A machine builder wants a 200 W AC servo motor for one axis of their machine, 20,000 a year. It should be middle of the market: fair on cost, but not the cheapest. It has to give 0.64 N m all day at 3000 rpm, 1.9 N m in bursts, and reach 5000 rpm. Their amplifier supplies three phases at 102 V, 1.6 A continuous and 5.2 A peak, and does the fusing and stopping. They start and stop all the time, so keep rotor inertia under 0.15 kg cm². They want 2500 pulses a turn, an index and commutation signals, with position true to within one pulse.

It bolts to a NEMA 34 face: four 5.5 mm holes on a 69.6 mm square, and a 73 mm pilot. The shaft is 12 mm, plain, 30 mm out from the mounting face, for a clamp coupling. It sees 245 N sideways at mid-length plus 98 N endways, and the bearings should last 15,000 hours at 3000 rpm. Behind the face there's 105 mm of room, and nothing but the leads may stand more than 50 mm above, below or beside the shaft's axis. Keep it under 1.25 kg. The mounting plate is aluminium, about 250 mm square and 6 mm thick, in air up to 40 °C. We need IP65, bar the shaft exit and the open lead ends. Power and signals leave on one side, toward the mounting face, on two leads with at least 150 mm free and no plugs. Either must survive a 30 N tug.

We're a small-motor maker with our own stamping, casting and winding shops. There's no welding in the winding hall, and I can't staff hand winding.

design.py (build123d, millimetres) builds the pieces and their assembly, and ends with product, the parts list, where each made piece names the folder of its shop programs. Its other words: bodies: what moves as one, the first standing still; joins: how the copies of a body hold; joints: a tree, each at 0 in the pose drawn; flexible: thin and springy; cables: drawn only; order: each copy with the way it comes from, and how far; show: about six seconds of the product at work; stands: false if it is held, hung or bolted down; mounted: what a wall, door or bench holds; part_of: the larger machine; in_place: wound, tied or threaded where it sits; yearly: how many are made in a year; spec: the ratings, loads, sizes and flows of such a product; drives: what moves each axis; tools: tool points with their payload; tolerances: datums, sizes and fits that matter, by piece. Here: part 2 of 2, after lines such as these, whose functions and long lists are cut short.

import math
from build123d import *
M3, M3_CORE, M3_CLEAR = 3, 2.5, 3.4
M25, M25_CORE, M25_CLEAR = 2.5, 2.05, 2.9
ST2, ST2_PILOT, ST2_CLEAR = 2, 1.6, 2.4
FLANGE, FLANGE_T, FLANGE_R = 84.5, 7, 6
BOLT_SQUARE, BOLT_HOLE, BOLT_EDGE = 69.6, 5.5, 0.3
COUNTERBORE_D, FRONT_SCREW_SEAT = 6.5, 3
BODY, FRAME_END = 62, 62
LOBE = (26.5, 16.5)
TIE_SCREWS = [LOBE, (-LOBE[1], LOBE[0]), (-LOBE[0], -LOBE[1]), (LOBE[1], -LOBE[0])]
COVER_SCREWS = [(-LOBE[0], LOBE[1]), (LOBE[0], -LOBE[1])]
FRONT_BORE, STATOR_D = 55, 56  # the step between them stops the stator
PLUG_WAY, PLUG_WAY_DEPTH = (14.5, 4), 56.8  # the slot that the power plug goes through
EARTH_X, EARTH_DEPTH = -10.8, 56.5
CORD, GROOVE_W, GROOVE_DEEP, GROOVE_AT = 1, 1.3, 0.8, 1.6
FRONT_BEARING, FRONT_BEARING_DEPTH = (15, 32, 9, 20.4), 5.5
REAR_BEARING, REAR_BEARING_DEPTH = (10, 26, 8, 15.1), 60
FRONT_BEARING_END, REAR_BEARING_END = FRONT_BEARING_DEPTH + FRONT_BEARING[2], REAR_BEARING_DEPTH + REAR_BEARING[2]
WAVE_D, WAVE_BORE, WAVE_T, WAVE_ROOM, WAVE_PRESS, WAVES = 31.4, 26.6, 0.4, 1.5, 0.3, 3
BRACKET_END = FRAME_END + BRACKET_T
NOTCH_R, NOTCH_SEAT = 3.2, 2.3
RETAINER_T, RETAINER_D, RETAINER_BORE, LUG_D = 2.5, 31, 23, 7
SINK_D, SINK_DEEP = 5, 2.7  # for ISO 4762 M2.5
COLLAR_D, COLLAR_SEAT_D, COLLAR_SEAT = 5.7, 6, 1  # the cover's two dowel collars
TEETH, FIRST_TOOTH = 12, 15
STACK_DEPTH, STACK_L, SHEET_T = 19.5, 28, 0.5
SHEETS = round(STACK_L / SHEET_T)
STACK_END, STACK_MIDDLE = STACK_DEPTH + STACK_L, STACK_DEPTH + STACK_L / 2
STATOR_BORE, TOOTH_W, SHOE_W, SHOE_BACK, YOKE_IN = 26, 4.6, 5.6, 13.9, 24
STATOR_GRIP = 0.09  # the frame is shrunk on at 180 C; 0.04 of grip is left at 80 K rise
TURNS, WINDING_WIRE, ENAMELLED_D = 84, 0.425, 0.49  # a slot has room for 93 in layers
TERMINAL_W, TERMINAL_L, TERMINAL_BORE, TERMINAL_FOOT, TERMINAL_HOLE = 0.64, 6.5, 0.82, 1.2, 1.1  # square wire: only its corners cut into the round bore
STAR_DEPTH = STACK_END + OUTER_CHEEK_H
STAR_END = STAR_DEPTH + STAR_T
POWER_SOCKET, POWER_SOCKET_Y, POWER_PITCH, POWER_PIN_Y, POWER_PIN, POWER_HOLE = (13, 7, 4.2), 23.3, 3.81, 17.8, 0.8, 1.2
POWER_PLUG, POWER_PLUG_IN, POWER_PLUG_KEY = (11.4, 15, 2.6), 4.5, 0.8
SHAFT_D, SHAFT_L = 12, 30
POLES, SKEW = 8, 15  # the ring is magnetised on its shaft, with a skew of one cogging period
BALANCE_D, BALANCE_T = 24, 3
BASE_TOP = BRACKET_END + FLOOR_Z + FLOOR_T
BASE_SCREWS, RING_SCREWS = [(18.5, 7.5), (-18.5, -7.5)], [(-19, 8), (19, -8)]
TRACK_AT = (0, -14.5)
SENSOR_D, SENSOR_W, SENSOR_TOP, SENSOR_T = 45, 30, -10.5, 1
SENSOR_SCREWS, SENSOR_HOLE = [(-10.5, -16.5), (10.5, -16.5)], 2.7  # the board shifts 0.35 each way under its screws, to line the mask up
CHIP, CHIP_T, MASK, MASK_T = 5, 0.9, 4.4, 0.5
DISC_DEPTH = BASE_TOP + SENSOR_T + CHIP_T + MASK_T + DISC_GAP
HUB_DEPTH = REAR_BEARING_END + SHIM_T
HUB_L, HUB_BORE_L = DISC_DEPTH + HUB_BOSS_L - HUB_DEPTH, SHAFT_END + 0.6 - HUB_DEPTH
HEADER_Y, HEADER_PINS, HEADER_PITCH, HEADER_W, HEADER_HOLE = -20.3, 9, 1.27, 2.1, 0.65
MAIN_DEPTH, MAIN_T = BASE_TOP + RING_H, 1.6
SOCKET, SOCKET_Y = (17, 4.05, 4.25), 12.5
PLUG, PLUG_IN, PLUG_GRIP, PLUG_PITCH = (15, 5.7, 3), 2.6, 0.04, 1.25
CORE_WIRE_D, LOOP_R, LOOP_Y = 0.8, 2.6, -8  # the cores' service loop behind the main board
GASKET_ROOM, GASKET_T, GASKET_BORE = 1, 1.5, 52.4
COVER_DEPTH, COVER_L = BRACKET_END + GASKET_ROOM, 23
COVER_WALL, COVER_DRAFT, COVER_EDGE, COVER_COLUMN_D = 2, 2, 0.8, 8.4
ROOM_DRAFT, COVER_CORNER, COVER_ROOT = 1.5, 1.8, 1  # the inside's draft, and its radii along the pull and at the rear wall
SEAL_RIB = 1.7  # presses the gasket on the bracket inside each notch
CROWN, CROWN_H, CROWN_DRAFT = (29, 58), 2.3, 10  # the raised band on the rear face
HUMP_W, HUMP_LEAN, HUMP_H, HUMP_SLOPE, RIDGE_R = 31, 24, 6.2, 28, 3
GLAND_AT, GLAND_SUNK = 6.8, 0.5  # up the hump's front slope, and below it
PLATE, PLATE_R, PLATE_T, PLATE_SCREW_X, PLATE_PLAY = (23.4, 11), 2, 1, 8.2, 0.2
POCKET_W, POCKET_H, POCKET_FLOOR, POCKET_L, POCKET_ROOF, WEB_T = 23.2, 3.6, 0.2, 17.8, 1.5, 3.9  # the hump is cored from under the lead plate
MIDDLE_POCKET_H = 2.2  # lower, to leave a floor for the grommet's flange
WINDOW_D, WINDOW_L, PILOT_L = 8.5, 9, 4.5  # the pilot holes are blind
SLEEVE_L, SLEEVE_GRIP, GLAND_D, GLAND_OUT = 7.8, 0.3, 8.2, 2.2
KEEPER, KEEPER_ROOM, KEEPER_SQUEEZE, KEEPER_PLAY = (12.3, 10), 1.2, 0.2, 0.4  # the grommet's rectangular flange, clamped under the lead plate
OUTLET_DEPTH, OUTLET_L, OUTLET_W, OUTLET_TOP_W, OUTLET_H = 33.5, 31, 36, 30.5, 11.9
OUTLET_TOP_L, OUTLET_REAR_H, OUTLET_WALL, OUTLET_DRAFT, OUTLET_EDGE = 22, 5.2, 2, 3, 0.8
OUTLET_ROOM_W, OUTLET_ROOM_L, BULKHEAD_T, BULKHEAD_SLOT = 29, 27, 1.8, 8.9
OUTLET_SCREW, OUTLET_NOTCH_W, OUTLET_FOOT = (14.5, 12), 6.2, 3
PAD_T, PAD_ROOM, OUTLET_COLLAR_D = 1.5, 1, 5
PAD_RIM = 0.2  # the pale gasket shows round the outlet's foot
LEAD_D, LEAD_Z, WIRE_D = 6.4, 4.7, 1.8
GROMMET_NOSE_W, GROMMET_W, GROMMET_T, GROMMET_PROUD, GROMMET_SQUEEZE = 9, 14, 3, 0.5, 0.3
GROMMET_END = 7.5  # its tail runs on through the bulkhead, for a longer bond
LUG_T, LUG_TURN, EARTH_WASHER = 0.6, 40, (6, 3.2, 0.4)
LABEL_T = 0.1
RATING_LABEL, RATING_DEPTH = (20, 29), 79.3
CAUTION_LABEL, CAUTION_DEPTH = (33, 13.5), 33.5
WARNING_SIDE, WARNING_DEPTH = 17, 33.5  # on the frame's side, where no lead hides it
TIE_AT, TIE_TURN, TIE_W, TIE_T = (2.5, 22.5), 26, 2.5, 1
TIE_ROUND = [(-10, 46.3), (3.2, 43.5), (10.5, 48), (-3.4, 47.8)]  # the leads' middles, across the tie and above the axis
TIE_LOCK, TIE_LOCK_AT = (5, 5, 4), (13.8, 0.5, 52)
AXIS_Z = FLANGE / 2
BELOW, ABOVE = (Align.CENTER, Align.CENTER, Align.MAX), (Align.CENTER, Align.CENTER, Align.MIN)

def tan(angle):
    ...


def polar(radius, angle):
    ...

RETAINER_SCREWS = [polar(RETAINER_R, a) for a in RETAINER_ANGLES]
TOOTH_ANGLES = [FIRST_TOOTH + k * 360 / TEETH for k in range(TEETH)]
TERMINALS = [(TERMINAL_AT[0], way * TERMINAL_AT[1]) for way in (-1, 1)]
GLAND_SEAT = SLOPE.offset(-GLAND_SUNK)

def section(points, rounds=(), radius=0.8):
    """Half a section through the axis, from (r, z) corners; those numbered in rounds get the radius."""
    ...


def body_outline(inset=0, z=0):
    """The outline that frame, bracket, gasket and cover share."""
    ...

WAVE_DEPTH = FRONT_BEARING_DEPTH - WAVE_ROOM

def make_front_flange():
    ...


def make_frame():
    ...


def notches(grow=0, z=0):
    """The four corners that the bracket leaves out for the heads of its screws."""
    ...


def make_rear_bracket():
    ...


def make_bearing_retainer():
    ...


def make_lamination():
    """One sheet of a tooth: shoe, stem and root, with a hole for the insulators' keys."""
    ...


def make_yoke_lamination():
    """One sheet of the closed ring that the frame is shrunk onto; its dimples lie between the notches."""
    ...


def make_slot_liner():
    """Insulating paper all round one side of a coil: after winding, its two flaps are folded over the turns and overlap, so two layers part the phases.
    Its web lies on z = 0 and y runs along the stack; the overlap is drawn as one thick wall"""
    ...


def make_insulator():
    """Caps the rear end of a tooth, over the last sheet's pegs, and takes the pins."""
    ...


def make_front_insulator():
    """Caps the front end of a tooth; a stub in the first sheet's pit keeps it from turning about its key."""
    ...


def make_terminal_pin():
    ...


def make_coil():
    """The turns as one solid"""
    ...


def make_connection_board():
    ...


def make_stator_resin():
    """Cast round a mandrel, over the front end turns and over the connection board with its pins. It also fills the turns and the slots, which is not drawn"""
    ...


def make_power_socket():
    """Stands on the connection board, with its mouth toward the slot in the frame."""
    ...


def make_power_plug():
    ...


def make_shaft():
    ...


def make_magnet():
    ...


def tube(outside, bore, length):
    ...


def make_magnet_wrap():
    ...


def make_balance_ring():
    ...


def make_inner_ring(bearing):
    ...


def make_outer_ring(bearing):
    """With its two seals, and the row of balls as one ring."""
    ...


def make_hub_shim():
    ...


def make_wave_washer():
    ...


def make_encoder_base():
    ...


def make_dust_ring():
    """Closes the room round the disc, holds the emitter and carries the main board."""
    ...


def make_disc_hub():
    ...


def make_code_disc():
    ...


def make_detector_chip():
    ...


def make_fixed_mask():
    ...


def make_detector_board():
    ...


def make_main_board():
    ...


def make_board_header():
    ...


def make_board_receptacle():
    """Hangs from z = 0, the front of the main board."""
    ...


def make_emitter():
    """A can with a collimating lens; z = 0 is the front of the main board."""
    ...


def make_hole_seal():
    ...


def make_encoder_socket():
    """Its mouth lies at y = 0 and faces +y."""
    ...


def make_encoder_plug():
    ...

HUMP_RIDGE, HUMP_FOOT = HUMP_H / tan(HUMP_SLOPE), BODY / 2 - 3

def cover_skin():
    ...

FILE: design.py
def sharp_corners(outline):
    """The vertices at which a sketch's outline turns abruptly."""
    rims = [face.outer_wire().order_edges() for face in outline.faces()]
    spots = [after @ 0 for rim in rims for before, after in zip([rim[-1], *rim], rim) if (before % 1).get_angle(after % 0) > 10]
    return outline.vertices().filter_by(lambda v: any((Vector(v) - spot).length < 1e-4 for spot in spots))


def cover_room():
    depth = COVER_L - COVER_WALL
    with BuildSketch() as mouth:
        add(body_outline(COVER_WALL))
        add(notches(SEAL_RIB) - notches(), mode=Mode.SUBTRACT)
        with Locations(*COVER_SCREWS):
            Circle(COVER_COLUMN_D / 2, mode=Mode.SUBTRACT)
        fillet(sharp_corners(mouth), COVER_CORNER)
    with BuildPart() as room:
        # the encoder's room, and a pocket behind each rib
        for outline in mouth.faces():
            with BuildPart() as hollow:
                extrude(outline, depth)
                draft(hollow.faces().filter_by(lambda f: abs(f.normal_at().Z) < 0.5), Plane.XY, ROOM_DRAFT)
                fillet(hollow.edges().group_by(Axis.Z)[-1], COVER_ROOT)
        # the crown is cored between the ribs
        with BuildSketch(Plane.XY.offset(depth - COVER_ROOT)):
            RectangleRounded(2 * (LOBE[1] - NOTCH_R - SEAL_RIB) - COVER_ROOT, CROWN[1] - 2 * COVER_WALL, 2)
        extrude(amount=COVER_ROOT + CROWN_H, taper=CROWN_DRAFT)
        fillet(room.edges().group_by(Axis.Z)[-1], COVER_ROOT)
    return room.part


def cover_moulding():
    with BuildPart() as moulding:
        add(cover_skin())
        add(cover_room(), mode=Mode.SUBTRACT)
        add(gland_pockets(), mode=Mode.SUBTRACT)
        # two collars dowel it to the bracket and set the gasket's squeeze
        with Locations(*COVER_SCREWS):
            Cylinder(COLLAR_D / 2, GASKET_ROOM + COLLAR_SEAT, align=BELOW)
        chamfer(moulding.edges().group_by(Axis.Z)[0], 0.3)
        with BuildSketch(Plane.XY.offset(-GASKET_ROOM - COLLAR_SEAT)):
            with Locations(*COVER_SCREWS):
                Circle(M3_CLEAR / 2)
        extrude(amount=COVER_L + GASKET_ROOM + COLLAR_SEAT, taper=-0.6, mode=Mode.SUBTRACT)
    return moulding.part


def gland_pockets():
    """Recesses for the lead plate and the grommet's flange, which run out to the front, and three pockets behind them; the webs between these take the plate's screws."""
    floor, roof = BODY / 2 + POCKET_FLOOR, BODY / 2 + HUMP_H - POCKET_ROOF
    with BuildPart() as pockets:
        with BuildSketch():
            with Locations((0, floor)):
                Rectangle(POCKET_W, POCKET_H, align=(Align.CENTER, Align.MIN))
                with GridLocations(2 * PLATE_SCREW_X, 0, 2, 1):
                    Rectangle(WEB_T, 3 * POCKET_H, mode=Mode.SUBTRACT)
            with Locations((0, floor + MIDDLE_POCKET_H)):
                Rectangle(2 * PLATE_SCREW_X, POCKET_H, align=(Align.CENTER, Align.MIN), mode=Mode.SUBTRACT)
        extrude(amount=POCKET_L, taper=0.6)
        with BuildSketch(Plane.YZ):
            Polygon((roof, 0), (roof, HUMP_RIDGE), (roof - HUMP_H - 0.5, COVER_L), (roof - HUMP_H - 0.5, 0), align=None)
        extrude(amount=POCKET_W, both=True, mode=Mode.INTERSECT)
        with BuildSketch(GLAND_SEAT) as seat:
            RectangleRounded(*[side + PLATE_PLAY for side in PLATE], PLATE_R)
        extrude(amount=PLATE_T + GLAND_SUNK)
        extrude(seat.sketch, HUMP_RIDGE, dir=(0, 0, -1))
        with BuildSketch(GLAND_SEAT.offset(-KEEPER_ROOM)) as keeper:
            RectangleRounded(*[side + KEEPER_PLAY for side in KEEPER], 1)
        extrude(amount=KEEPER_ROOM)
        extrude(keeper.sketch, HUMP_RIDGE, dir=(0, 0, -1))
    return pockets.part


def make_encoder_cover():
    with BuildPart() as cover:
        add(cover_moulding())
        with Locations(GLAND_SEAT):
            Hole(WINDOW_D / 2, WINDOW_L)
            with GridLocations(2 * PLATE_SCREW_X, 0, 2, 1):
                Hole(ST2_PILOT / 2, PILOT_L)
    return cover.part


def make_cover_gasket():
    with BuildPart() as gasket:
        extrude(body_outline(), GASKET_T)
        Hole(GASKET_BORE / 2)
        with Locations(*COVER_SCREWS):
            Hole(COLLAR_SEAT_D / 2)
    return gasket.part


def make_lead_plate():
    with BuildPart() as plate:
        with BuildSketch():
            RectangleRounded(*PLATE, PLATE_R)
            Circle(GLAND_D / 2, mode=Mode.SUBTRACT)
            with GridLocations(2 * PLATE_SCREW_X, 0, 2, 1):
                Circle(ST2_CLEAR / 2, mode=Mode.SUBTRACT)
        extrude(amount=PLATE_T)
    return plate.part


def make_encoder_grommet():
    """Moulded onto the lead's jacket. Its sleeve seals in the cover's window; its square flange, under z = 0, takes pull, push and twist."""
    bore, sleeve = LEAD_D / 2, (WINDOW_D + SLEEVE_GRIP) / 2
    with BuildPart() as grommet:
        revolve(section([(bore, GLAND_OUT), (GLAND_D / 2, GLAND_OUT), (GLAND_D / 2, 0), (sleeve, 0), (sleeve, 0.6 - SLEEVE_L), (sleeve - 0.4, -SLEEVE_L), (bore, -SLEEVE_L)],
                        (1,), 0.4), Axis.Z)
        with BuildSketch(Plane.XY.offset(KEEPER_SQUEEZE / 2)):
            RectangleRounded(*KEEPER, 1)
            Circle(bore, mode=Mode.SUBTRACT)
        extrude(amount=-KEEPER_ROOM - KEEPER_SQUEEZE)
    return grommet.part


def outlet_wedge(width, top_width, front, rear, height, sunk=0):
    """The outlet's roof shape: leaning sides, a flat top and a rear slope that lies sunk below the outer one."""
    lean, fall = tan(OUTLET_DRAFT), (OUTLET_H - OUTLET_REAR_H) / (OUTLET_L - OUTLET_TOP_L)
    knee = OUTLET_H - sunk - fall * (rear - OUTLET_TOP_L)
    with BuildPart() as wedge:
        with BuildSketch(Plane.YZ):
            Polygon((front, 0), (rear + lean * knee, 0), (rear, knee), (OUTLET_TOP_L + (OUTLET_H - sunk - height) / fall, height), (front + lean * height, height), align=None)
        extrude(amount=width, both=True)
        with BuildSketch(Plane.XZ):
            Polygon((-width / 2, 0), (width / 2, 0), (top_width / 2, height), (-top_width / 2, height), align=None)
        extrude(amount=2 * OUTLET_L, both=True, mode=Mode.INTERSECT)
        fillet(wedge.edges().filter_by(lambda e: e.center().Z > 0.1), OUTLET_EDGE)
    return wedge.part


def notch_outline(width, z):
    with BuildSketch(Plane.XY.offset(z)) as outline:
        with Locations(*[(side * (OUTLET_SCREW[0] + 5), OUTLET_SCREW[1]) for side in (-1, 1)]):
            SlotCenterToCenter(10, width)
    return outline.sketch


def outlet_skin():
    with BuildPart() as skin:
        add(outlet_wedge(OUTLET_W, OUTLET_TOP_W, 0, OUTLET_L, OUTLET_H))
        extrude(notch_outline(OUTLET_NOTCH_W, OUTLET_FOOT), OUTLET_H, taper=-1, mode=Mode.SUBTRACT)
    return skin.part


def arch(width, play=0):
    """The outline of the power grommet's nose: round over the lead, and widening to the foot."""
    with BuildSketch(Plane.XZ) as outline:
        with Locations((0, LEAD_Z)):
            Circle(width / 2 + play)
        Polygon((-width / 2 - 0.3 - play, 0), (width / 2 + 0.3 + play, 0), (width / 2 + play - 0.01, LEAD_Z + 0.25), (-width / 2 - play + 0.01, LEAD_Z + 0.25), align=None)
    return outline.sketch


def make_lead_outlet():
    ceiling = OUTLET_H - OUTLET_WALL
    with BuildPart(mode=Mode.PRIVATE) as room:
        add(outlet_wedge(OUTLET_ROOM_W, OUTLET_TOP_W - 2 * OUTLET_WALL, OUTLET_WALL, OUTLET_ROOM_L, ceiling, 1.3 * OUTLET_WALL))
        extrude(notch_outline(OUTLET_NOTCH_W + 1.6 * OUTLET_WALL, 0), OUTLET_H, taper=-1, mode=Mode.SUBTRACT)
        # a bulkhead, slotted for the lead, holds the grommet's flange against the front wall
        with BuildSketch():
            with Locations((0, OUTLET_WALL + GROMMET_T + 0.3)):
                Rectangle(OUTLET_W, BULKHEAD_T, align=(Align.CENTER, Align.MIN))
                Rectangle(BULKHEAD_SLOT, OUTLET_L, mode=Mode.SUBTRACT)
        extrude(amount=OUTLET_H, taper=-1, mode=Mode.SUBTRACT)
    with BuildPart() as outlet:
        add(outlet_skin())
        add(room.part, mode=Mode.SUBTRACT)
        extrude(arch(GROMMET_NOSE_W), OUTLET_WALL + 1, dir=(0, 1, 0), mode=Mode.SUBTRACT)
        # two collars stand on the frame and set the gasket's squeeze
        with Locations(*[(side * OUTLET_SCREW[0], OUTLET_SCREW[1]) for side in (-1, 1)]):
            Cylinder(OUTLET_COLLAR_D / 2, PAD_ROOM, align=BELOW)
            Hole(M25_CLEAR / 2)
    return outlet.part


def make_power_grommet():
    """Moulded onto the lead's jacket. Its square flange is shut in between the outlet's front wall and bulkhead, and takes pull, push and twist."""
    with BuildPart() as grommet:
        with BuildSketch(Plane.XZ.offset(-OUTLET_WALL - 0.15)):
            RectangleRounded(GROMMET_W, OUTLET_H - OUTLET_WALL + GROMMET_SQUEEZE, 0.5, align=(Align.CENTER, Align.MIN))
        extrude(amount=-GROMMET_T)
        extrude(arch(GROMMET_NOSE_W, 0.2), OUTLET_WALL + 0.5, dir=(0, 1, 0))
        with Locations(Plane.XZ.offset(GROMMET_PROUD)), Locations((0, LEAD_Z)):
            Cylinder(GROMMET_NOSE_W / 2 - 0.3, GROMMET_PROUD + GROMMET_END, align=BELOW)
            Hole(LEAD_D / 2)
    return grommet.part


def make_outlet_gasket():
    front = OUTLET_WALL + GROMMET_T + 0.5
    with BuildPart() as gasket:
        with BuildSketch(mode=Mode.PRIVATE) as opening:
            with Locations((0, front)):
                RectangleRounded(OUTLET_ROOM_W - 1, OUTLET_ROOM_L - front, 1, align=(Align.CENTER, Align.MIN))
            add(notch_outline(OUTLET_NOTCH_W + 1.6 * OUTLET_WALL, 0), mode=Mode.SUBTRACT)
        with BuildSketch():
            with Locations((0, -PAD_RIM)):
                RectangleRounded(OUTLET_W + 2 * PAD_RIM, OUTLET_L - 0.8 + PAD_RIM, 1, align=(Align.CENTER, Align.MIN))
            add(opening.sketch, mode=Mode.SUBTRACT)
            add(notch_outline(OUTLET_COLLAR_D + 0.3, 0), mode=Mode.SUBTRACT)
        extrude(amount=PAD_T)
    return gasket.part


def make_o_ring(bore):
    with BuildPart() as ring:
        Torus((bore + CORD) / 2, CORD / 2)
    return ring.part


def make_earth_washer():
    return tube(*EARTH_WASHER)


def make_earth_lug():
    """Its barrel points along -y."""
    with BuildPart() as lug:
        with BuildSketch():
            Circle(2.8)
            Rectangle(2.4, 5, align=(Align.CENTER, Align.MAX))
            Circle(1.6, mode=Mode.SUBTRACT)
        extrude(amount=LUG_T)
        with BuildSketch(Plane.XZ.offset(4)):
            with Locations((0, 1.6)):
                Circle(1.6)
                Circle(0.9, mode=Mode.SUBTRACT)
        extrude(amount=4)
    return lug.part


def make_label(size):
    with BuildPart() as label:
        with BuildSketch():
            RectangleRounded(*size, 0.5)
        extrude(amount=LABEL_T)
    return label.part


def make_warning_label():
    with BuildPart() as label:
        with BuildSketch() as outline:
            RegularPolygon(WARNING_SIDE / math.sqrt(3), 3)
            fillet(outline.vertices(), 1)
        extrude(amount=LABEL_T)
    return label.part


def make_cable_tie():
    """Band and lock, drawn tight round the four runs of lead; x lies across them and z is the height above the axis."""
    with BuildPart() as tie:
        with BuildSketch(Plane.XZ):
            Polygon(*TIE_ROUND, align=None)
            inside = offset(amount=LEAD_D / 2, mode=Mode.PRIVATE)
            offset(amount=LEAD_D / 2 + TIE_T)
            add(inside, mode=Mode.SUBTRACT)
        extrude(amount=TIE_W / 2, both=True)
        with BuildPart() as lock:
            with Locations(Location(TIE_LOCK_AT, (0, 40, 0))):
                Box(*TIE_LOCK)
            fillet(lock.edges(), 0.8)
    return tie.part


# ---- Screws; the origin is under the head and the shank points to -z


def shank(size, length, top=0):
    return section([(0, top), (size / 2, top), (size / 2, 0.12 * size - length), (0.38 * size, -length), (0, -length)])


CAP_HEADS = {M3: (5.5, 2.5), M25: (4.5, 2)}


def make_cap_screw(size, length):
    """ISO 4762."""
    head, key = CAP_HEADS[size]
    with BuildPart() as screw:
        Cylinder(head / 2, size, align=ABOVE)
        chamfer(screw.edges().sort_by(Axis.Z)[-1], 0.25)
        revolve(shank(size, length), Axis.Z)
        with BuildSketch(Plane.XY.offset(size)):
            RegularPolygon(key / 2, 6, major_radius=False)
        extrude(amount=-size / 2, mode=Mode.SUBTRACT)
    return screw.part


PAN_HEADS = {M3: (5.6, 2.4), M25: (5, 2.1), ST2: (3.8, 1.66)}


def make_pan_screw(size, length):
    """ISO 7045, or a tapping screw with the same head."""
    head, high = PAN_HEADS[size]
    with BuildPart() as screw:
        Cylinder(head / 2, high, align=ABOVE)
        fillet(screw.edges().sort_by(Axis.Z)[-1], 0.55 * high)
        revolve(shank(size, length), Axis.Z)
        with BuildSketch(Plane.XY.offset(high)):
            Rectangle(0.52 * head, 0.13 * head)
            Rectangle(0.13 * head, 0.52 * head)
        extrude(amount=-0.55 * high, taper=8, mode=Mode.SUBTRACT)
    return screw.part


# ---- Places

MOTOR = Location(Plane((0, 0, AXIS_Z), x_dir=(-1, 0, 0), z_dir=(0, 1, 0)))
FORWARD = Rot(180, 0, 0)


def at(depth, spot=(0, 0), turn=0):
    return MOTOR * Pos(*spot, depth) * Rot(0, 0, turn)


def on_top(x, depth, above=0):
    return Pos(x, depth, AXIS_Z + BODY / 2 + above)


OUTLET = on_top(0, OUTLET_DEPTH, PAD_ROOM)
GLAND = at(COVER_DEPTH) * Location(GLAND_SEAT)
LUG = on_top(-EARTH_X, EARTH_DEPTH, EARTH_WASHER[2]) * Rot(0, 0, -LUG_TURN)
RATING_SIDE = BODY / 2 - (RATING_DEPTH - COVER_DEPTH) * tan(COVER_DRAFT)


def on_side(side, across, depth, draft=0):
    return Pos(side * across, depth, AXIS_Z) * Rot(0, 0, side * draft) * Location(Plane((0, 0, 0), (0, 1, 0), (side, 0, 0)))


if __name__ == "__main__":
    lamination, insulator, coil, balance_ring = make_lamination(), make_insulator(), make_coil(), make_balance_ring()
    yoke_lamination, front_insulator = make_yoke_lamination(), make_front_insulator()
    tie_screw, retainer_screw, cover_screw = make_cap_screw(M3, 10), make_cap_screw(M25, 8), make_pan_screw(M3, 30)
    short_screw, ring_screw, rating_label = make_pan_screw(M25, 8), make_pan_screw(M25, 20), make_label(RATING_LABEL)
    tapping_screw, liner, terminal = make_pan_screw(ST2, 5), make_slot_liner(), make_terminal_pin()
    assembly = Compound(children=[
        at(0) * make_front_flange(),  # Front flange-1
        at(FLANGE_T) * make_frame(),  # Frame-1
        at(FRAME_END) * make_rear_bracket(),  # Rear bracket-1
        *[at(FRONT_SCREW_SEAT, spot) * FORWARD * tie_screw for spot in TIE_SCREWS],  # Flange screw
        *[at(FRAME_END + NOTCH_SEAT, spot) * tie_screw for spot in TIE_SCREWS],  # Bracket screw
        at(FLANGE_T + GROOVE_AT) * make_o_ring(FRONT_BORE - 2 * CORD),  # Front O-ring-1
        at(FRAME_END - GROOVE_AT) * make_o_ring(STATOR_D - 2 * CORD),  # Rear O-ring-1
        *[at(STACK_DEPTH + k * SHEET_T, turn=a) * lamination for a in TOOTH_ANGLES for k in range(SHEETS)],  # Lamination
        *[at(STACK_DEPTH + k * SHEET_T) * yoke_lamination for k in range(SHEETS)],  # Yoke lamination
        *[at(STACK_END, turn=a) * insulator for a in TOOTH_ANGLES],  # Insulator
        *[at(STACK_DEPTH, turn=a) * FORWARD * front_insulator for a in TOOTH_ANGLES],  # Front insulator
        *[at(STACK_MIDDLE, turn=a) * Rot(side, 0, 0) * Pos(0, 0, TOOTH_W / 2) * liner for a in TOOTH_ANGLES for side in (-90, 90)],  # Slot liner
        *[at(STACK_MIDDLE, turn=a) * coil for a in TOOTH_ANGLES],  # Stator coil
        *[at(STACK_END + TERMINAL_FOOT, turn=a) * Pos(*spot) * terminal for a in TOOTH_ANGLES for spot in TERMINALS],  # Terminal pin
        at(STAR_DEPTH) * make_connection_board(),  # Connection board-1
        at(STAR_END) * make_power_socket(),  # Power socket-1
        at(STAR_END, (0, POWER_SOCKET_Y - POWER_PLUG_IN)) * make_power_plug(),  # Power plug-1
        at(STACK_MIDDLE) * make_stator_resin(),  # Stator resin-1
        at(0) * make_shaft(),  # Rotor shaft-1
        at(STACK_DEPTH) * make_magnet(),  # Rotor magnet-1
        at(STACK_DEPTH) * make_magnet_wrap(),  # Magnet wrap-1
        *[end * balance_ring for end in (at(STACK_DEPTH - BALANCE_T), at(STACK_END + BALANCE_T) * FORWARD)],  # Balance ring
        at(FRONT_BEARING_DEPTH) * make_inner_ring(FRONT_BEARING),  # Front bearing inner-1
        at(FRONT_BEARING_DEPTH) * make_outer_ring(FRONT_BEARING),  # Front bearing outer-1
        at(WAVE_DEPTH - WAVE_PRESS / 2) * make_wave_washer(),  # Wave washer-1
        at(REAR_BEARING_DEPTH) * make_inner_ring(REAR_BEARING),  # Rear bearing inner-1
        at(REAR_BEARING_DEPTH) * make_outer_ring(REAR_BEARING),  # Rear bearing outer-1
        at(REAR_BEARING_DEPTH - RETAINER_T) * make_bearing_retainer(),  # Bearing retainer-1
        *[at(BRACKET_END - SINK_DEEP, spot) * retainer_screw for spot in RETAINER_SCREWS],  # Retainer screw
        at(BRACKET_END) * make_encoder_base(),  # Encoder base-1
        *[at(BASE_TOP, spot) * short_screw for spot in BASE_SCREWS],  # Base screw
        at(BASE_TOP) * make_detector_board(),  # Detector board-1
        at(BASE_TOP + SENSOR_T, TRACK_AT) * make_detector_chip(),  # Detector chip-1
        at(BASE_TOP + SENSOR_T + CHIP_T, TRACK_AT) * make_fixed_mask(),  # Fixed mask-1
        at(BASE_TOP + SENSOR_T, (0, HEADER_Y)) * make_board_header(),  # Board header-1
        *[at(BASE_TOP + SENSOR_T, spot) * tapping_screw for spot in SENSOR_SCREWS],  # Detector screw
        at(REAR_BEARING_END) * make_hub_shim(),  # Hub shim-1
        at(HUB_DEPTH) * make_disc_hub(),  # Disc hub-1
        at(DISC_DEPTH) * make_code_disc(),  # Code disc-1
        at(HUB_DEPTH + HUB_L) * make_cap_screw(M3, 8),  # Hub screw-1
        at(BASE_TOP) * make_dust_ring(),  # Dust ring-1
        at(MAIN_DEPTH) * make_main_board(),  # Main board-1
        at(MAIN_DEPTH, (0, HEADER_Y)) * make_board_receptacle(),  # Board receptacle-1
        at(MAIN_DEPTH, TRACK_AT) * FORWARD * make_emitter(),  # Emitter-1
        at(MAIN_DEPTH + MAIN_T, (0, SOCKET_Y), 180) * make_encoder_socket(),  # Encoder socket-1
        at(MAIN_DEPTH + MAIN_T, (0, SOCKET_Y + PLUG_IN), 180) * make_encoder_plug(),  # Encoder plug-1
        at(MAIN_DEPTH + MAIN_T) * make_hole_seal(),  # Hole seal-1
        *[at(MAIN_DEPTH + MAIN_T, spot) * ring_screw for spot in RING_SCREWS],  # Board screw
        at(BRACKET_END - (GASKET_T - GASKET_ROOM) / 2) * make_cover_gasket(),  # Cover gasket-1
        at(COVER_DEPTH) * make_encoder_cover(),  # Encoder cover-1
        *[at(COVER_DEPTH + COVER_L, spot) * cover_screw for spot in COVER_SCREWS],  # Cover screw
        GLAND * make_encoder_grommet(),  # Encoder grommet-1
        GLAND * make_lead_plate(),  # Lead plate-1
        *[GLAND * Pos(side * PLATE_SCREW_X, 0, PLATE_T) * tapping_screw for side in (-1, 1)],  # Plate screw
        on_top(-EARTH_X, EARTH_DEPTH) * make_earth_washer(),  # Earth washer-1
        LUG * make_earth_lug(),  # Earth lug-1
        LUG * Pos(0, 0, LUG_T) * make_pan_screw(M3, 5),  # Earth screw-1
        on_top(0, OUTLET_DEPTH) * make_outlet_gasket(),  # Outlet gasket-1
        OUTLET * make_power_grommet(),  # Power grommet-1
        OUTLET * make_lead_outlet(),  # Lead outlet-1
        *[OUTLET * Pos(side * OUTLET_SCREW[0], OUTLET_SCREW[1], OUTLET_FOOT) * short_screw for side in (-1, 1)],  # Outlet screw
        *[on_side(side, RATING_SIDE, RATING_DEPTH, COVER_DRAFT) * rating_label for side in (-1, 1)],  # Rating label
        on_side(1, BODY / 2, CAUTION_DEPTH) * make_label(CAUTION_LABEL),  # Caution label-1
        on_side(-1, BODY / 2, WARNING_DEPTH) * Rot(0, 0, -90) * make_warning_label(),  # Warning label-1
        Pos(*TIE_AT, AXIS_Z) * Rot(0, 0, TIE_TURN) * make_cable_tie(),  # Cable tie-1
    ])


def copies(piece, count):
    return [f"{piece}-{k + 1}" for k in range(count)]


def lead(diameter, finish, points, first=None, last=None):
    """A cable through points that are measured from the middle of the mounting face."""
    ways = [(Vector(points[min(k + 1, len(points) - 1)]) - Vector(p)).normalized() if k == 0 else
            (Vector(p) - Vector(points[k - 1])).normalized() + (Vector(points[k + 1]) - Vector(p)).normalized() if k < len(points) - 1 else
            Vector(p) - Vector(points[k - 1]) for k, p in enumerate(points)]
    ways[0], ways[-1] = Vector(first or ways[0]), Vector(last or ways[-1])
    return {"d": diameter, "finish": finish, "through": [["stator", [x, y, z + AXIS_Z], list(way.normalized())] for (x, y, z), way in zip(points, ways)]}


def from_axis(place):
    return tuple(place.position - (0, 0, AXIS_Z))


LEAD_HEIGHT, JACKET_END = BODY / 2 + PAD_ROOM + LEAD_Z, OUTLET_DEPTH + GROMMET_END
POWER_RUN = [(0, JACKET_END, LEAD_HEIGHT), (0, OUTLET_DEPTH, LEAD_HEIGHT), (1.5, 28.5, 38.5), (5.4, 23.9, 43.5), (11, 19.5, 52), (16.3, 15.5, 58.5), (19.2, 8, 62.4), (18.3, -3, 64),
             (13.2, -12, 63), (7.5, -15, 59), (0.3, -13.5, 54.6), (-4, -5.7, 50), (-5.3, 5.6, 46.9), (-6.5, 18.1, 46.3), (-12.3, 40.8, 48.7), (-17.8, 61.7, 54.9),
             (-22.8, 76.7, 61), (-28.6, 90, 69)]
ENCODER_RUN = [*[from_axis(GLAND * Pos(0, 0, z)) for z in (-SLEEVE_L, -1, GLAND_OUT - 0.5)], (0.8, 68, 41.5), (2.5, 56.5, 46.8), (5, 45, 47.3), (8.5, 34, 47.5),
               (11.9, 27.1, 48), (21.9, 18.9, 51.5), (31.4, 9.6, 54.3), (36.2, 0, 54.5), (35.3, -9.5, 52.5), (29.5, -16, 51.2), (21, -18.3, 49.5), (12.8, -15.5, 47.5),
               (5.6, -7.9, 46.2), (1.5, 3, 45.9), (-0.6, 21, 47.8), (-2.1, 37.6, 49.6)]
POWER_END, ENCODER_END = POWER_RUN[-1], ENCODER_RUN[-1]
PLUG_DEPTH, PLUG_END = MAIN_DEPTH + MAIN_T + SOCKET[2] / 2, SOCKET_Y + PLUG_IN - PLUG[1]
POWER_PLUG_END, BEND_R = POWER_SOCKET_Y - POWER_PLUG_IN + POWER_PLUG[1], 3 * WIRE_D

PHASE_BEND = [(PLUG_WAY_DEPTH - BEND_R + y, POWER_PLUG_END + z) for y, z in (polar(BEND_R, a) for a in (90, 60, 30, 0))]
EARTH_LOOP = [(-3 + x, 47.5 + y, 34.6 - 0.35 * k) for k, (x, y) in enumerate(polar(BEND_R, a) for a in range(0, 316, 45))]
CORE_LOOP = [(PLUG_DEPTH + 1.7 * LOOP_R, 17.5), *[(PLUG_DEPTH + 2 * LOOP_R, y) for y in (11, 4, LOOP_Y + 1)],
             *[(PLUG_DEPTH + LOOP_R + out, LOOP_Y + y) for out, y in (polar(LOOP_R, -a) for a in range(0, 181, 30))], (PLUG_DEPTH, LOOP_Y + 1), (PLUG_DEPTH, PLUG_END)]
ENCODER_CORES = [*[f"{colour} plastic" for colour in ("white", "red", "pink", "blue", "green", "brown", "purple", "orange", "yellow", "black")], "tin"]
BARE_END = [(-42.8, 99.5, 76.6), (-49.5, 100, 76.5)]
POWER_TAILS = [("green plastic", (-0.8, -1.2, 0.8), (-37.8, 96.5, 76.2), (-1, 1)), ("black plastic", (-1, -0.3, -1), (-38, 97.5, 74.2), (-1, -1)),
               ("red plastic", (1.2, 0.8, -0.3), (-33, 100, 73.3), (1, -1)), ("white plastic", (0.5, 0.2, 1.3), (-35, 99, 75.5), (1, 1))]
cables = [
    lead(LEAD_D, "black rubber", POWER_RUN, first=(0, -1, 0)),
    lead(LEAD_D, "black rubber", ENCODER_RUN),
    # inside the outlet: the phases arch into their plug; earth takes a full turn on the way to its lug, so that it is the last to come taut
    *[lead(WIRE_D, finish, [(side * WIRE_D, JACKET_END, LEAD_HEIGHT + 0.5), (side * 2.3, 45, 37.8), *[(side * POWER_PITCH, y, z) for y, z in PHASE_BEND]], first=(0, 1, 0), last=(0, 0, -1))
      for finish, side in zip(("red plastic", "white plastic", "black plastic"), (-1, 0, 1))],
    lead(WIRE_D, "green plastic", [(0.9, JACKET_END, LEAD_HEIGHT - 1.4), *EARTH_LOOP, from_axis(LUG * Pos(0, -8, 1.6)), from_axis(LUG * Pos(0, -5, 1.6))], first=(0, 1, 0)),
    # inside the cover: the encoder's ten cores and its drain wire pass over their socket and loop back into the plug, with 45 of slack for fitting the cover
    *[lead(CORE_WIRE_D, finish, [from_axis(GLAND * Pos(0.45 * way, 0.5 * (-1) ** way, -SLEEVE_L)), (-0.7 * way, 81.5, 23.5), (-way, 86.5, 21),
                                 *[(-way * PLUG_PITCH, depth, y) for depth, y in CORE_LOOP]], last=(0, 0, 1))
      for way, finish in enumerate(ENCODER_CORES, -5)],
    lead(2.2, "#eeeee6 plastic", [(14.5, 29, 52), (19.7, 39, 61), (29.3, 52.5, 75), (45, 73.5, 95), (66, 99, 116), (91, 128.5, 135)]),
    *[lead(WIRE_D, finish, [tuple(Vector(POWER_END) + start), tip]) for finish, start, tip, _ in POWER_TAILS],
    *[lead(1.1, "tin", [tip, *[(x, y + dy, z + dz) for x, y, z in BARE_END]]) for _, _, tip, (dy, dz) in POWER_TAILS],
    lead(5, "tin", [ENCODER_END, (-2.6, 45, 52.5), (-3.3, 51, 56.3)]),
    lead(4, "tin", [(-3.3, 51, 56.3), (-7, 55.5, 62.5), (-8.7, 63, 67)]),
    *[lead(0.8, finish + " plastic", [(-2.5, 51, 56), (0.3 * dx - 1, 62 + 0.2 * dy, 63 + 0.4 * dz), (3 + 0.7 * dx, 73 + 0.6 * dy, 70 + dz), (9 + dx, 82 + dy, 76 + 0.5 * dz)])
      for finish, dx, dy, dz in (("red", 0.3, 1, 1), ("orange", 2.5, -1, 0), ("yellow", 1.5, -1, 1.5), ("green", 0.5, -2, 2.5), ("blue", 1, 0, -2), ("white", -1.5, 1.5, 0),
                                 ("brown", -3, 1, -1), ("purple", -0.5, 0, -1), ("pink", 2.5, -2, -2), ("black", -9, -1, -6))],
]

REAR, FRONT, UP, DOWN = [0, 1, 0], [0, -1, 0], [0, 0, 1], [0, 0, -1]
OUT_OF_GLAND = list(GLAND.z_axis.direction)
STACKS = [copies("Lamination", TEETH * SHEETS)[k * SHEETS:(k + 1) * SHEETS] for k in range(TEETH)]
YOKE = copies("Yoke lamination", SHEETS)
INSULATORS = [list(caps) for caps in zip(copies("Front insulator", TEETH), copies("Insulator", TEETH))]
LINERS = [copies("Slot liner", 2 * TEETH)[2 * k:2 * k + 2] for k in range(TEETH)]
PINS = [copies("Terminal pin", 2 * TEETH)[2 * k:2 * k + 2] for k in range(TEETH)]
COILS = copies("Stator coil", TEETH)


def put(names, way=None, travel=0):
    return {"put": [names] if isinstance(names, str) else names, **({"from": way, "travel": travel} if way else {})}


def stacked(sheets):
    """The die presses each sheet into the last and delivers the stack whole."""
    return [put(sheets[0]), *[put(sheet, REAR, 5) for sheet in sheets[1:]]]


def tooth(k):
    """Wound in the open, then slid into its notch from the rear, with glue on its root."""
    steps = [*stacked(STACKS[k]), put(INSULATORS[k][0], FRONT, 10), put(LINERS[k], REAR, 35), put(INSULATORS[k][1], REAR, 10), put(PINS[k], REAR, 10),
             {"put": [COILS[k]], "in_place": "wound"}]
    return [{"group": f"tooth {k + 1}", "steps": steps}, put(f"@tooth {k + 1}", REAR, 45)]


product = {
    "name": "AC servo motor 200 W",
    "yearly": 20000,
    "part_of": "machine axis",
    "stands": False,
    "mounted": ["Front flange-1"],
    "pieces": {
        "Front flange": {"folder": "front_flange", "material": "aluminium A380", "finish": "aluminium"},
        "Frame": {"folder": "frame", "material": "aluminium 6063-T6", "finish": "anodised aluminium"},
        "Rear bracket": {"folder": "rear_bracket", "material": "aluminium A380", "finish": "aluminium"},
        "Flange screw": {"bought": "ISO4762 M3x10", "finish": "blackened steel"},
        "Bracket screw": {"bought": "ISO4762 M3x10", "finish": "blackened steel"},
        "Front O-ring": {"bought": "ORING 53x1", "material": "rubber NBR"},
        "Rear O-ring": {"bought": "ORING 54x1", "material": "rubber NBR"},
        "Lamination": {"folder": "lamination", "material": "electrical steel M400-50A", "finish": "steel"},
        "Yoke lamination": {"folder": "yoke_lamination", "material": "electrical steel M400-50A", "finish": "steel"},
        "Insulator": {"folder": "insulator", "material": "PBT-GF30 V0", "finish": "#e6dfc6 plastic"},
        "Front insulator": {"folder": "front_insulator", "material": "PBT-GF30 V0", "finish": "#e6dfc6 plastic"},
        "Slot liner": {"bought": "aramid slot insulation paper 0.18, class H, 6 kV, creased, 31 long", "material": "aramid paper", "finish": "#efe6c8 plastic", "grams": 0.15},
        "Stator coil": {"bought": f"enamelled copper winding wire {WINDING_WIRE} mm grade 2, class H, {TURNS} turns", "material": "copper", "finish": "copper", "grams": 8.8},
        "Terminal pin": {"bought": "tinned brass bobbin terminal pin 0.64 square x 6.5", "material": "brass", "finish": "tin", "grams": 0.02},
        "Connection board": {"folder": "connection_board", "material": "FR4", "finish": "green plastic"},
        "Power socket": {"bought": "shrouded side-entry socket, 3 ways, 3.81 pitch, 7 A, 300 V, 125 C", "material": "PA6", "finish": "white plastic", "grams": 0.6},
        "Power plug": {"bought": "keyed and latching crimp plug, 3 ways, 3.81 pitch, 7 A, 300 V, 125 C", "material": "PA6", "finish": "white plastic", "grams": 0.7},
        "Stator resin": {"bought": "filled epoxy potting resin, class F, 1 W/m K", "material": "epoxy", "finish": "#3c3a34 plastic", "grams": 30},
        "Rotor shaft": {"folder": "rotor_shaft", "material": "steel C45", "finish": "steel"},
        "Rotor magnet": {"bought": f"radially oriented NdFeB ring magnet N42SH 25 x 20 x 28, nickel plated, for {POLES} poles skewed {SKEW} degrees", "material": "NdFeB", "finish": "nickel", "grams": 37},
        "Magnet wrap": {"bought": "glass-fibre banding tape 0.2 mm with epoxy", "material": "glass fibre", "finish": "#c9b46a plastic", "grams": 0.8},
        "Balance ring": {"folder": "balance_ring", "material": "aluminium 6061-T6", "finish": "aluminium"},
        # both bearings are the sealed and greased 2RS kind
        "Front bearing inner": {"bought": "BEARING 6002"},
        "Front bearing outer": {"bought": "BEARING 6002"},
        "Wave washer": {"bought": "wave spring washer 31.4 x 26.6 x 0.4, 3 waves, free height 2.5", "material": "spring steel", "finish": "blackened steel", "grams": 0.7, "flexible": True},
        "Rear bearing inner": {"bought": "BEARING 6000"},
        "Rear bearing outer": {"bought": "BEARING 6000"},
        "Bearing retainer": {"folder": "bearing_retainer", "material": "structural steel S355", "finish": "zinc steel"},
        "Retainer screw": {"bought": "ISO4762 M2.5x8"},
        "Encoder base": {"folder": "encoder_base", "material": "PPS-GF40", "finish": "#3a3028 plastic"},
        "Base screw": {"bought": "ISO7045 M2.5x8"},
        "Detector board": {"folder": "detector_board", "material": "FR4", "finish": "green plastic"},
        "Detector chip": {"bought": "six-channel photodiode encoder chip 5 V, optoQFN 5 x 5, 120 C", "material": "epoxy", "finish": "black plastic", "grams": 0.1},
        "Fixed mask": {"bought": "chrome-on-glass reticle 4.4 x 4.4 x 0.5, its six windows within 1.9 x 3.1", "material": "glass", "finish": "clear", "grams": 0.03},
        "Board header": {"bought": "pin header 1 x 9, 1.27 pitch, 1 A, 105 C", "material": "brass", "finish": "black plastic", "grams": 0.2},
        "Board receptacle": {"bought": "female header 1 x 9, 1.27 pitch, 4.4 high, 1 A, 105 C", "material": "phosphor bronze", "finish": "black plastic", "grams": 0.2},
        "Detector screw": {"bought": "TAPPING 2x5"},
        "Hub shim": {"bought": "DIN 988 shim washer 9 x 15 x 0.5", "material": "steel", "finish": "steel", "grams": 0.45},
        "Disc hub": {"folder": "disc_hub", "material": "aluminium 6061-T6", "finish": "aluminium"},
        "Code disc": {"bought": "chrome-on-glass code disc 33 x 12 x 1, 2500 lines, index and 8-pole UVW tracks", "material": "glass", "finish": "clear", "grams": 1.9},
        "Hub screw": {"bought": "ISO4762 M3x8"},
        "Dust ring": {"folder": "dust_ring", "material": "PPS-GF40", "finish": "#3a3028 plastic"},
        "Main board": {"folder": "main_board", "material": "FR4", "finish": "green plastic"},
        "Emitter": {"bought": "collimated encoder LED 850 nm, TO-46 can with lens, beam 4 across within 2 degrees, 20 mA, 125 C", "material": "steel", "finish": "nickel", "grams": 0.3},
        "Encoder socket": {"bought": "JST GH socket SM11B-GHS-TB, 11 ways, 1 A, 105 C", "material": "PA6", "finish": "white plastic", "grams": 0.4},
        "Encoder plug": {"bought": "JST GH latching plug GHR-11V-S, 11 ways, 1 A, 105 C", "material": "PA6", "finish": "white plastic", "grams": 0.3},
        "Hole seal": {"bought": "self-adhesive polyimide dot 13", "material": "polyimide", "finish": "#b8742a plastic", "grams": 0.02},
        "Board screw": {"bought": "ISO7045 M2.5x20"},
        # both gaskets are closed-cell EPDM sponge, squeezed by a third
        "Cover gasket": {"folder": "cover_gasket", "material": "foam", "finish": "#d9d6c8 rubber"},
        "Encoder cover": {"folder": "encoder_cover", "material": "PBT-GF30 V0", "finish": "#2a2b2d plastic"},
        "Cover screw": {"bought": "ISO7045 M3x30", "finish": "blackened steel"},
        "Encoder grommet": {"folder": "encoder_grommet", "material": "rubber NBR", "finish": "black rubber"},
        "Lead plate": {"folder": "lead_plate", "material": "steel DC01", "finish": "black paint"},
        "Plate screw": {"bought": "TAPPING 2x5", "finish": "blackened steel"},
        "Earth washer": {"bought": "DIN 6798 serrated lock washer A3.2", "material": "spring steel", "finish": "zinc steel", "grams": 0.06},
        "Earth lug": {"bought": "crimp ring terminal M3 for 0.75 mm2 earth wire", "material": "copper", "finish": "tin", "grams": 0.3},
        "Earth screw": {"bought": "ISO7045 M3x5"},
        "Outlet gasket": {"folder": "outlet_gasket", "material": "foam", "finish": "#d9d6c8 rubber"},
        "Power grommet": {"folder": "power_grommet", "material": "rubber NBR", "finish": "black rubber"},
        "Lead outlet": {"folder": "lead_outlet", "material": "PBT-GF30 V0", "finish": "#2a2b2d plastic"},
        "Outlet screw": {"bought": "ISO7045 M2.5x8", "finish": "blackened steel"},
        "Rating label": {"bought": "self-adhesive polyester label 20 x 29", "material": "PET", "finish": "white plastic", "grams": 0.08},
        "Caution label": {"bought": "self-adhesive polyester label 33 x 13.5", "material": "PET", "finish": "white plastic", "grams": 0.06},
        "Warning label": {"bought": "self-adhesive polyester triangle 17, printed with the hot-surface sign ISO 7010 W017", "material": "PET", "finish": "#d8c020 plastic", "grams": 0.02},
        "Cable tie": {"bought": "cable tie 2.5 x 200", "material": "PA6", "finish": "#eeeee6 plastic", "grams": 0.6, "flexible": True},
    },
    "bodies": {
        "stator": ["Frame-1"],
        "rotor": ["Rotor shaft-1", "Rotor magnet-1", "Magnet wrap-1", *copies("Balance ring", 2), "Front bearing inner-1", "Rear bearing inner-1", "Hub shim-1", "Disc hub-1", "Code disc-1", "Hub screw-1"],
    },
    "joins": [
        # the sheets of each tooth and of the yoke lock by their dimples
        *[[a, b, "press"] for stack in (*STACKS, YOKE) for a, b in zip(stack, stack[1:])],
        *[[stack[end], YOKE[end], "glue"] for stack in STACKS for end in (0, -1)],
        *[[YOKE[end], "Frame-1", "press"] for end in (0, -1)],
        # each coil is wound tight on its caps and liners; its ends are wrapped round two pins and soldered, and the pins carry the board
        *[[coil, under, "tie"] for coil, caps, liners in zip(COILS, INSULATORS, LINERS) for under in caps + liners],
        *[[pin, other, how] for pins, caps, coil in zip(PINS, INSULATORS, COILS) for pin in pins for other, how in ((caps[1], "press"), (coil, "solder"), ("Connection board-1", "solder"))],
        ["Power socket-1", "Connection board-1", "solder"],
        *[["Stator resin-1", other, "glue"] for other in ("Frame-1", "Connection board-1", *COILS)],
        # the core grows with heat and the ring doesn't: it is bonded with flexible class F epoxy (80% elongation or more), cured with the rotor at 90 C, never cold
        *[["Rotor magnet-1", other, "glue"] for other in ("Rotor shaft-1", "Magnet wrap-1")],
        *[[ring, "Rotor shaft-1", "glue"] for ring in copies("Balance ring", 2)],
        *[[ring, "Rotor shaft-1", "press"] for ring in ("Front bearing inner-1", "Rear bearing inner-1")],
        ["Encoder grommet-1", "Encoder cover-1", "press"],
        ["Code disc-1", "Disc hub-1", "glue"],
        ["Detector chip-1", "Detector board-1", "solder"], ["Fixed mask-1", "Detector chip-1", "glue"],
        ["Board header-1", "Detector board-1", "solder"], ["Board receptacle-1", "Main board-1", "solder"],
        ["Emitter-1", "Main board-1", "solder"], ["Encoder socket-1", "Main board-1", "solder"],
        ["Power plug-1", "Power socket-1", "press"], ["Encoder plug-1", "Encoder socket-1", "press"], ["Board header-1", "Board receptacle-1", "press"],
        *[[label, "Encoder cover-1", "glue"] for label in copies("Rating label", 2)],
        ["Hole seal-1", "Main board-1", "glue"], ["Caution label-1", "Frame-1", "glue"], ["Warning label-1", "Frame-1", "glue"],
    ],
    # the yoke's outside alone sets the frame's grip
    "tolerances": {"Yoke lamination": {"features": [{"at": [(STATOR_D + STATOR_GRIP) / 2, 0, SHEET_T / 2], "size": [-0.04, 0.04]}]}},
    "joints": [{"name": "shaft", "type": "hinge", "on": "stator", "moves": "rotor", "at": [0, 0, AXIS_Z], "axis": FRONT}],
    # hot, the winding gives 0.67 N m at 1.6 A and 1.93 N m at 5.2 A; it has 3.3 ohms a phase cold, and takes 94 V at 3000 rpm
    # at its rating the motor loses 41 W: on a 250 x 250 x 6 aluminium plate in air at 40 C, frame and encoder reach about 80 C and the winding 95 C
    "drives": [{"joint": "shaft", "by": ["Stator coil-1", "Rotor magnet-1"], "rated": 0.64, "peak": 1.9, "speed": 30000, "brake": False}],
    "tools": [{"on": "Rotor shaft-1", "at": [0, -SHAFT_L / 2, AXIS_Z], "payload_kg": 25}],
    # Rail U, V, W: from the amplifier, 102 V, 1.6 A, 5.2 A peak, on the red, white and black 0.75 mm2 cores to the power plug, the connection board and the twelve coils in star.
    # Earth: the green core to the lug on the frame.
    # Each lead is anchored by its grommet, which is vulcanised onto the rubber jacket over 8 or more.
    # Rail 5 V: from the amplifier, 0.15 A, on the encoder lead to the main board; the header takes it on to the detector board, whose chip drives the emitter.
    # Signals: pairs A, B, Z and serial UVW from the main board's line driver, on the encoder lead, to the amplifier's encoder input.
    # There is no brake, fan or stop button: the amplifier stops the motor by cutting and shorting the phases.
    # The fuse and the overload protection are the amplifier's too; the winding is never on the mains directly.
    "cables": cables,
    "order": [
        put("Frame-1"),
        # a mandrel in the bore guides the teeth as they go in, then expands and holds them on the floors of their notches until the glue is cured
        {"group": "wound stator", "steps": [
            *stacked(YOKE), *[step for k in range(TEETH) for step in tooth(k)],
            {"group": "connection", "steps": [put("Connection board-1"), put("Power socket-1", REAR, 8)]}, put("@connection", REAR, 10)]},
        # the hot frame has 0.12 of play; a fixture holds its flats and the stator's slots, so that the socket comes under the plug's way
        put("@wound stator", REAR, 50),
        # for the pour, a rubber core shuts the frame's slot and the socket's mouth, and a stopper the earth screw's hole
        {"put": ["Stator resin-1"], "in_place": "poured"},
        # the magnet stops on the front ring; the wrapped rotor is magnetised, then balanced by drilling the rings
        {"group": "rotor in bracket", "steps": [
            put("Rotor shaft-1"), put("Balance ring-1", FRONT, 55), put("Rotor magnet-1", REAR, 60), put("Balance ring-2", REAR, 30),
            {"put": ["Magnet wrap-1"], "in_place": "wound"}, put("Bearing retainer-1", REAR, 25), put(["Rear bearing inner-1", "Rear bearing outer-1"], REAR, 25),
            put("Rear bracket-1", REAR, 25), put(copies("Retainer screw", 3), REAR, 15), put("Rear O-ring-1", FRONT, 100)]},
        put("@rotor in bracket", REAR, 100),
        put(copies("Bracket screw", 4), REAR, 15),
        put(["Front bearing inner-1", "Front bearing outer-1"], FRONT, 50),
        {"group": "flange", "steps": [put("Front flange-1"), put("Front O-ring-1", REAR, 12), put("Wave washer-1", REAR, 15)]},
        put("@flange", FRONT, 50),
        put(copies("Flange screw", 4), FRONT, 20),
        put("Encoder base-1", REAR, 15),
        put(copies("Base screw", 2), REAR, 15),
        {"group": "detector", "steps": [put("Detector board-1"), put("Detector chip-1", REAR, 5), put("Fixed mask-1", REAR, 5), put("Board header-1", REAR, 8)]},
        put("@detector", REAR, 15),
        put(copies("Detector screw", 2), REAR, 20),
        # the hub turns on a mandrel under a camera; the disc is nudged until its track runs true within 0.003, and the UV glue is cured
        {"group": "disc", "steps": [put("Disc hub-1"), put("Code disc-1", REAR, 8)]},
        put("Hub shim-1", REAR, 15),
        put("@disc", REAR, 25),
        put("Hub screw-1", REAR, 20),
        # a camera looks through the disc while a stage shifts the detector board until the mask lies on the tracks within 0.01; then its screws are tightened
        put("Dust ring-1", REAR, 20),
        {"group": "main board", "steps": [put("Main board-1"), put("Encoder socket-1", REAR, 8), put(["Emitter-1", "Board receptacle-1"], FRONT, 10)]},
        put("@main board", REAR, 15),
        put(copies("Board screw", 2), REAR, 30),
        # direct current holds the rotor on a pole; the key turns the hub to the edge of track U and holds it while its screw is tightened
        put("Hole seal-1", REAR, 10),
        # the lead is anchored in the cover first, and its contacts are clicked into the plug; the plug is mated in view, and the cores fold up as the cover closes
        {"group": "cover", "steps": [put("Encoder cover-1"), put("Encoder grommet-1", OUT_OF_GLAND, 15), put("Lead plate-1", OUT_OF_GLAND, 15), put(copies("Plate screw", 2), OUT_OF_GLAND, 15)]},
        put("Cover gasket-1", REAR, 25),
        put("Encoder plug-1", DOWN, 10),
        put("@cover", REAR, 28),
        put(copies("Cover screw", 2), REAR, 35),
        put("Power plug-1", UP, 20),
        put("Earth washer-1", UP, 15),
        put("Earth lug-1", UP, 15),
        put("Earth screw-1", UP, 15),
        put("Outlet gasket-1", UP, 15),
        put("Power grommet-1", UP, 15),
        put("Lead outlet-1", UP, 20),
        put(copies("Outlet screw", 2), UP, 25),
        put("Rating label-1", [-1, 0, 0], 15),
        put(["Rating label-2", "Caution label-1"], [1, 0, 0], 15),
        put("Warning label-1", [-1, 0, 0], 15),
        {"put": ["Cable tie-1"], "in_place": "tied"},
    ],
    "show": [{"move": {"shaft": 90}, "seconds": 0.7}, {"move": {"shaft": 180}, "seconds": 0.7}, {"move": {"shaft": 1260}, "seconds": 2.3, "steady": True},
             {"move": {"shaft": 0}, "seconds": 2.3}],
    "spec": {
        "grams": 1000, "volts": 102, "watts": 200, "ip": 65,  # the shaft exit and the lead ends excepted
        "mates": [["Front flange-1", f"holes {BOLT_SQUARE}"]],
        "loads": [{"on": "Rotor shaft-1", "newtons": 245, "way": [0, 0, -1], "at": [0, -SHAFT_L / 2, AXIS_Z]},
                  {"on": "Rotor shaft-1", "newtons": 98, "way": REAR, "at": [0, -SHAFT_L, AXIS_Z]}, {"joint": "shaft", "newton_metres": 1.9}],
    },
}
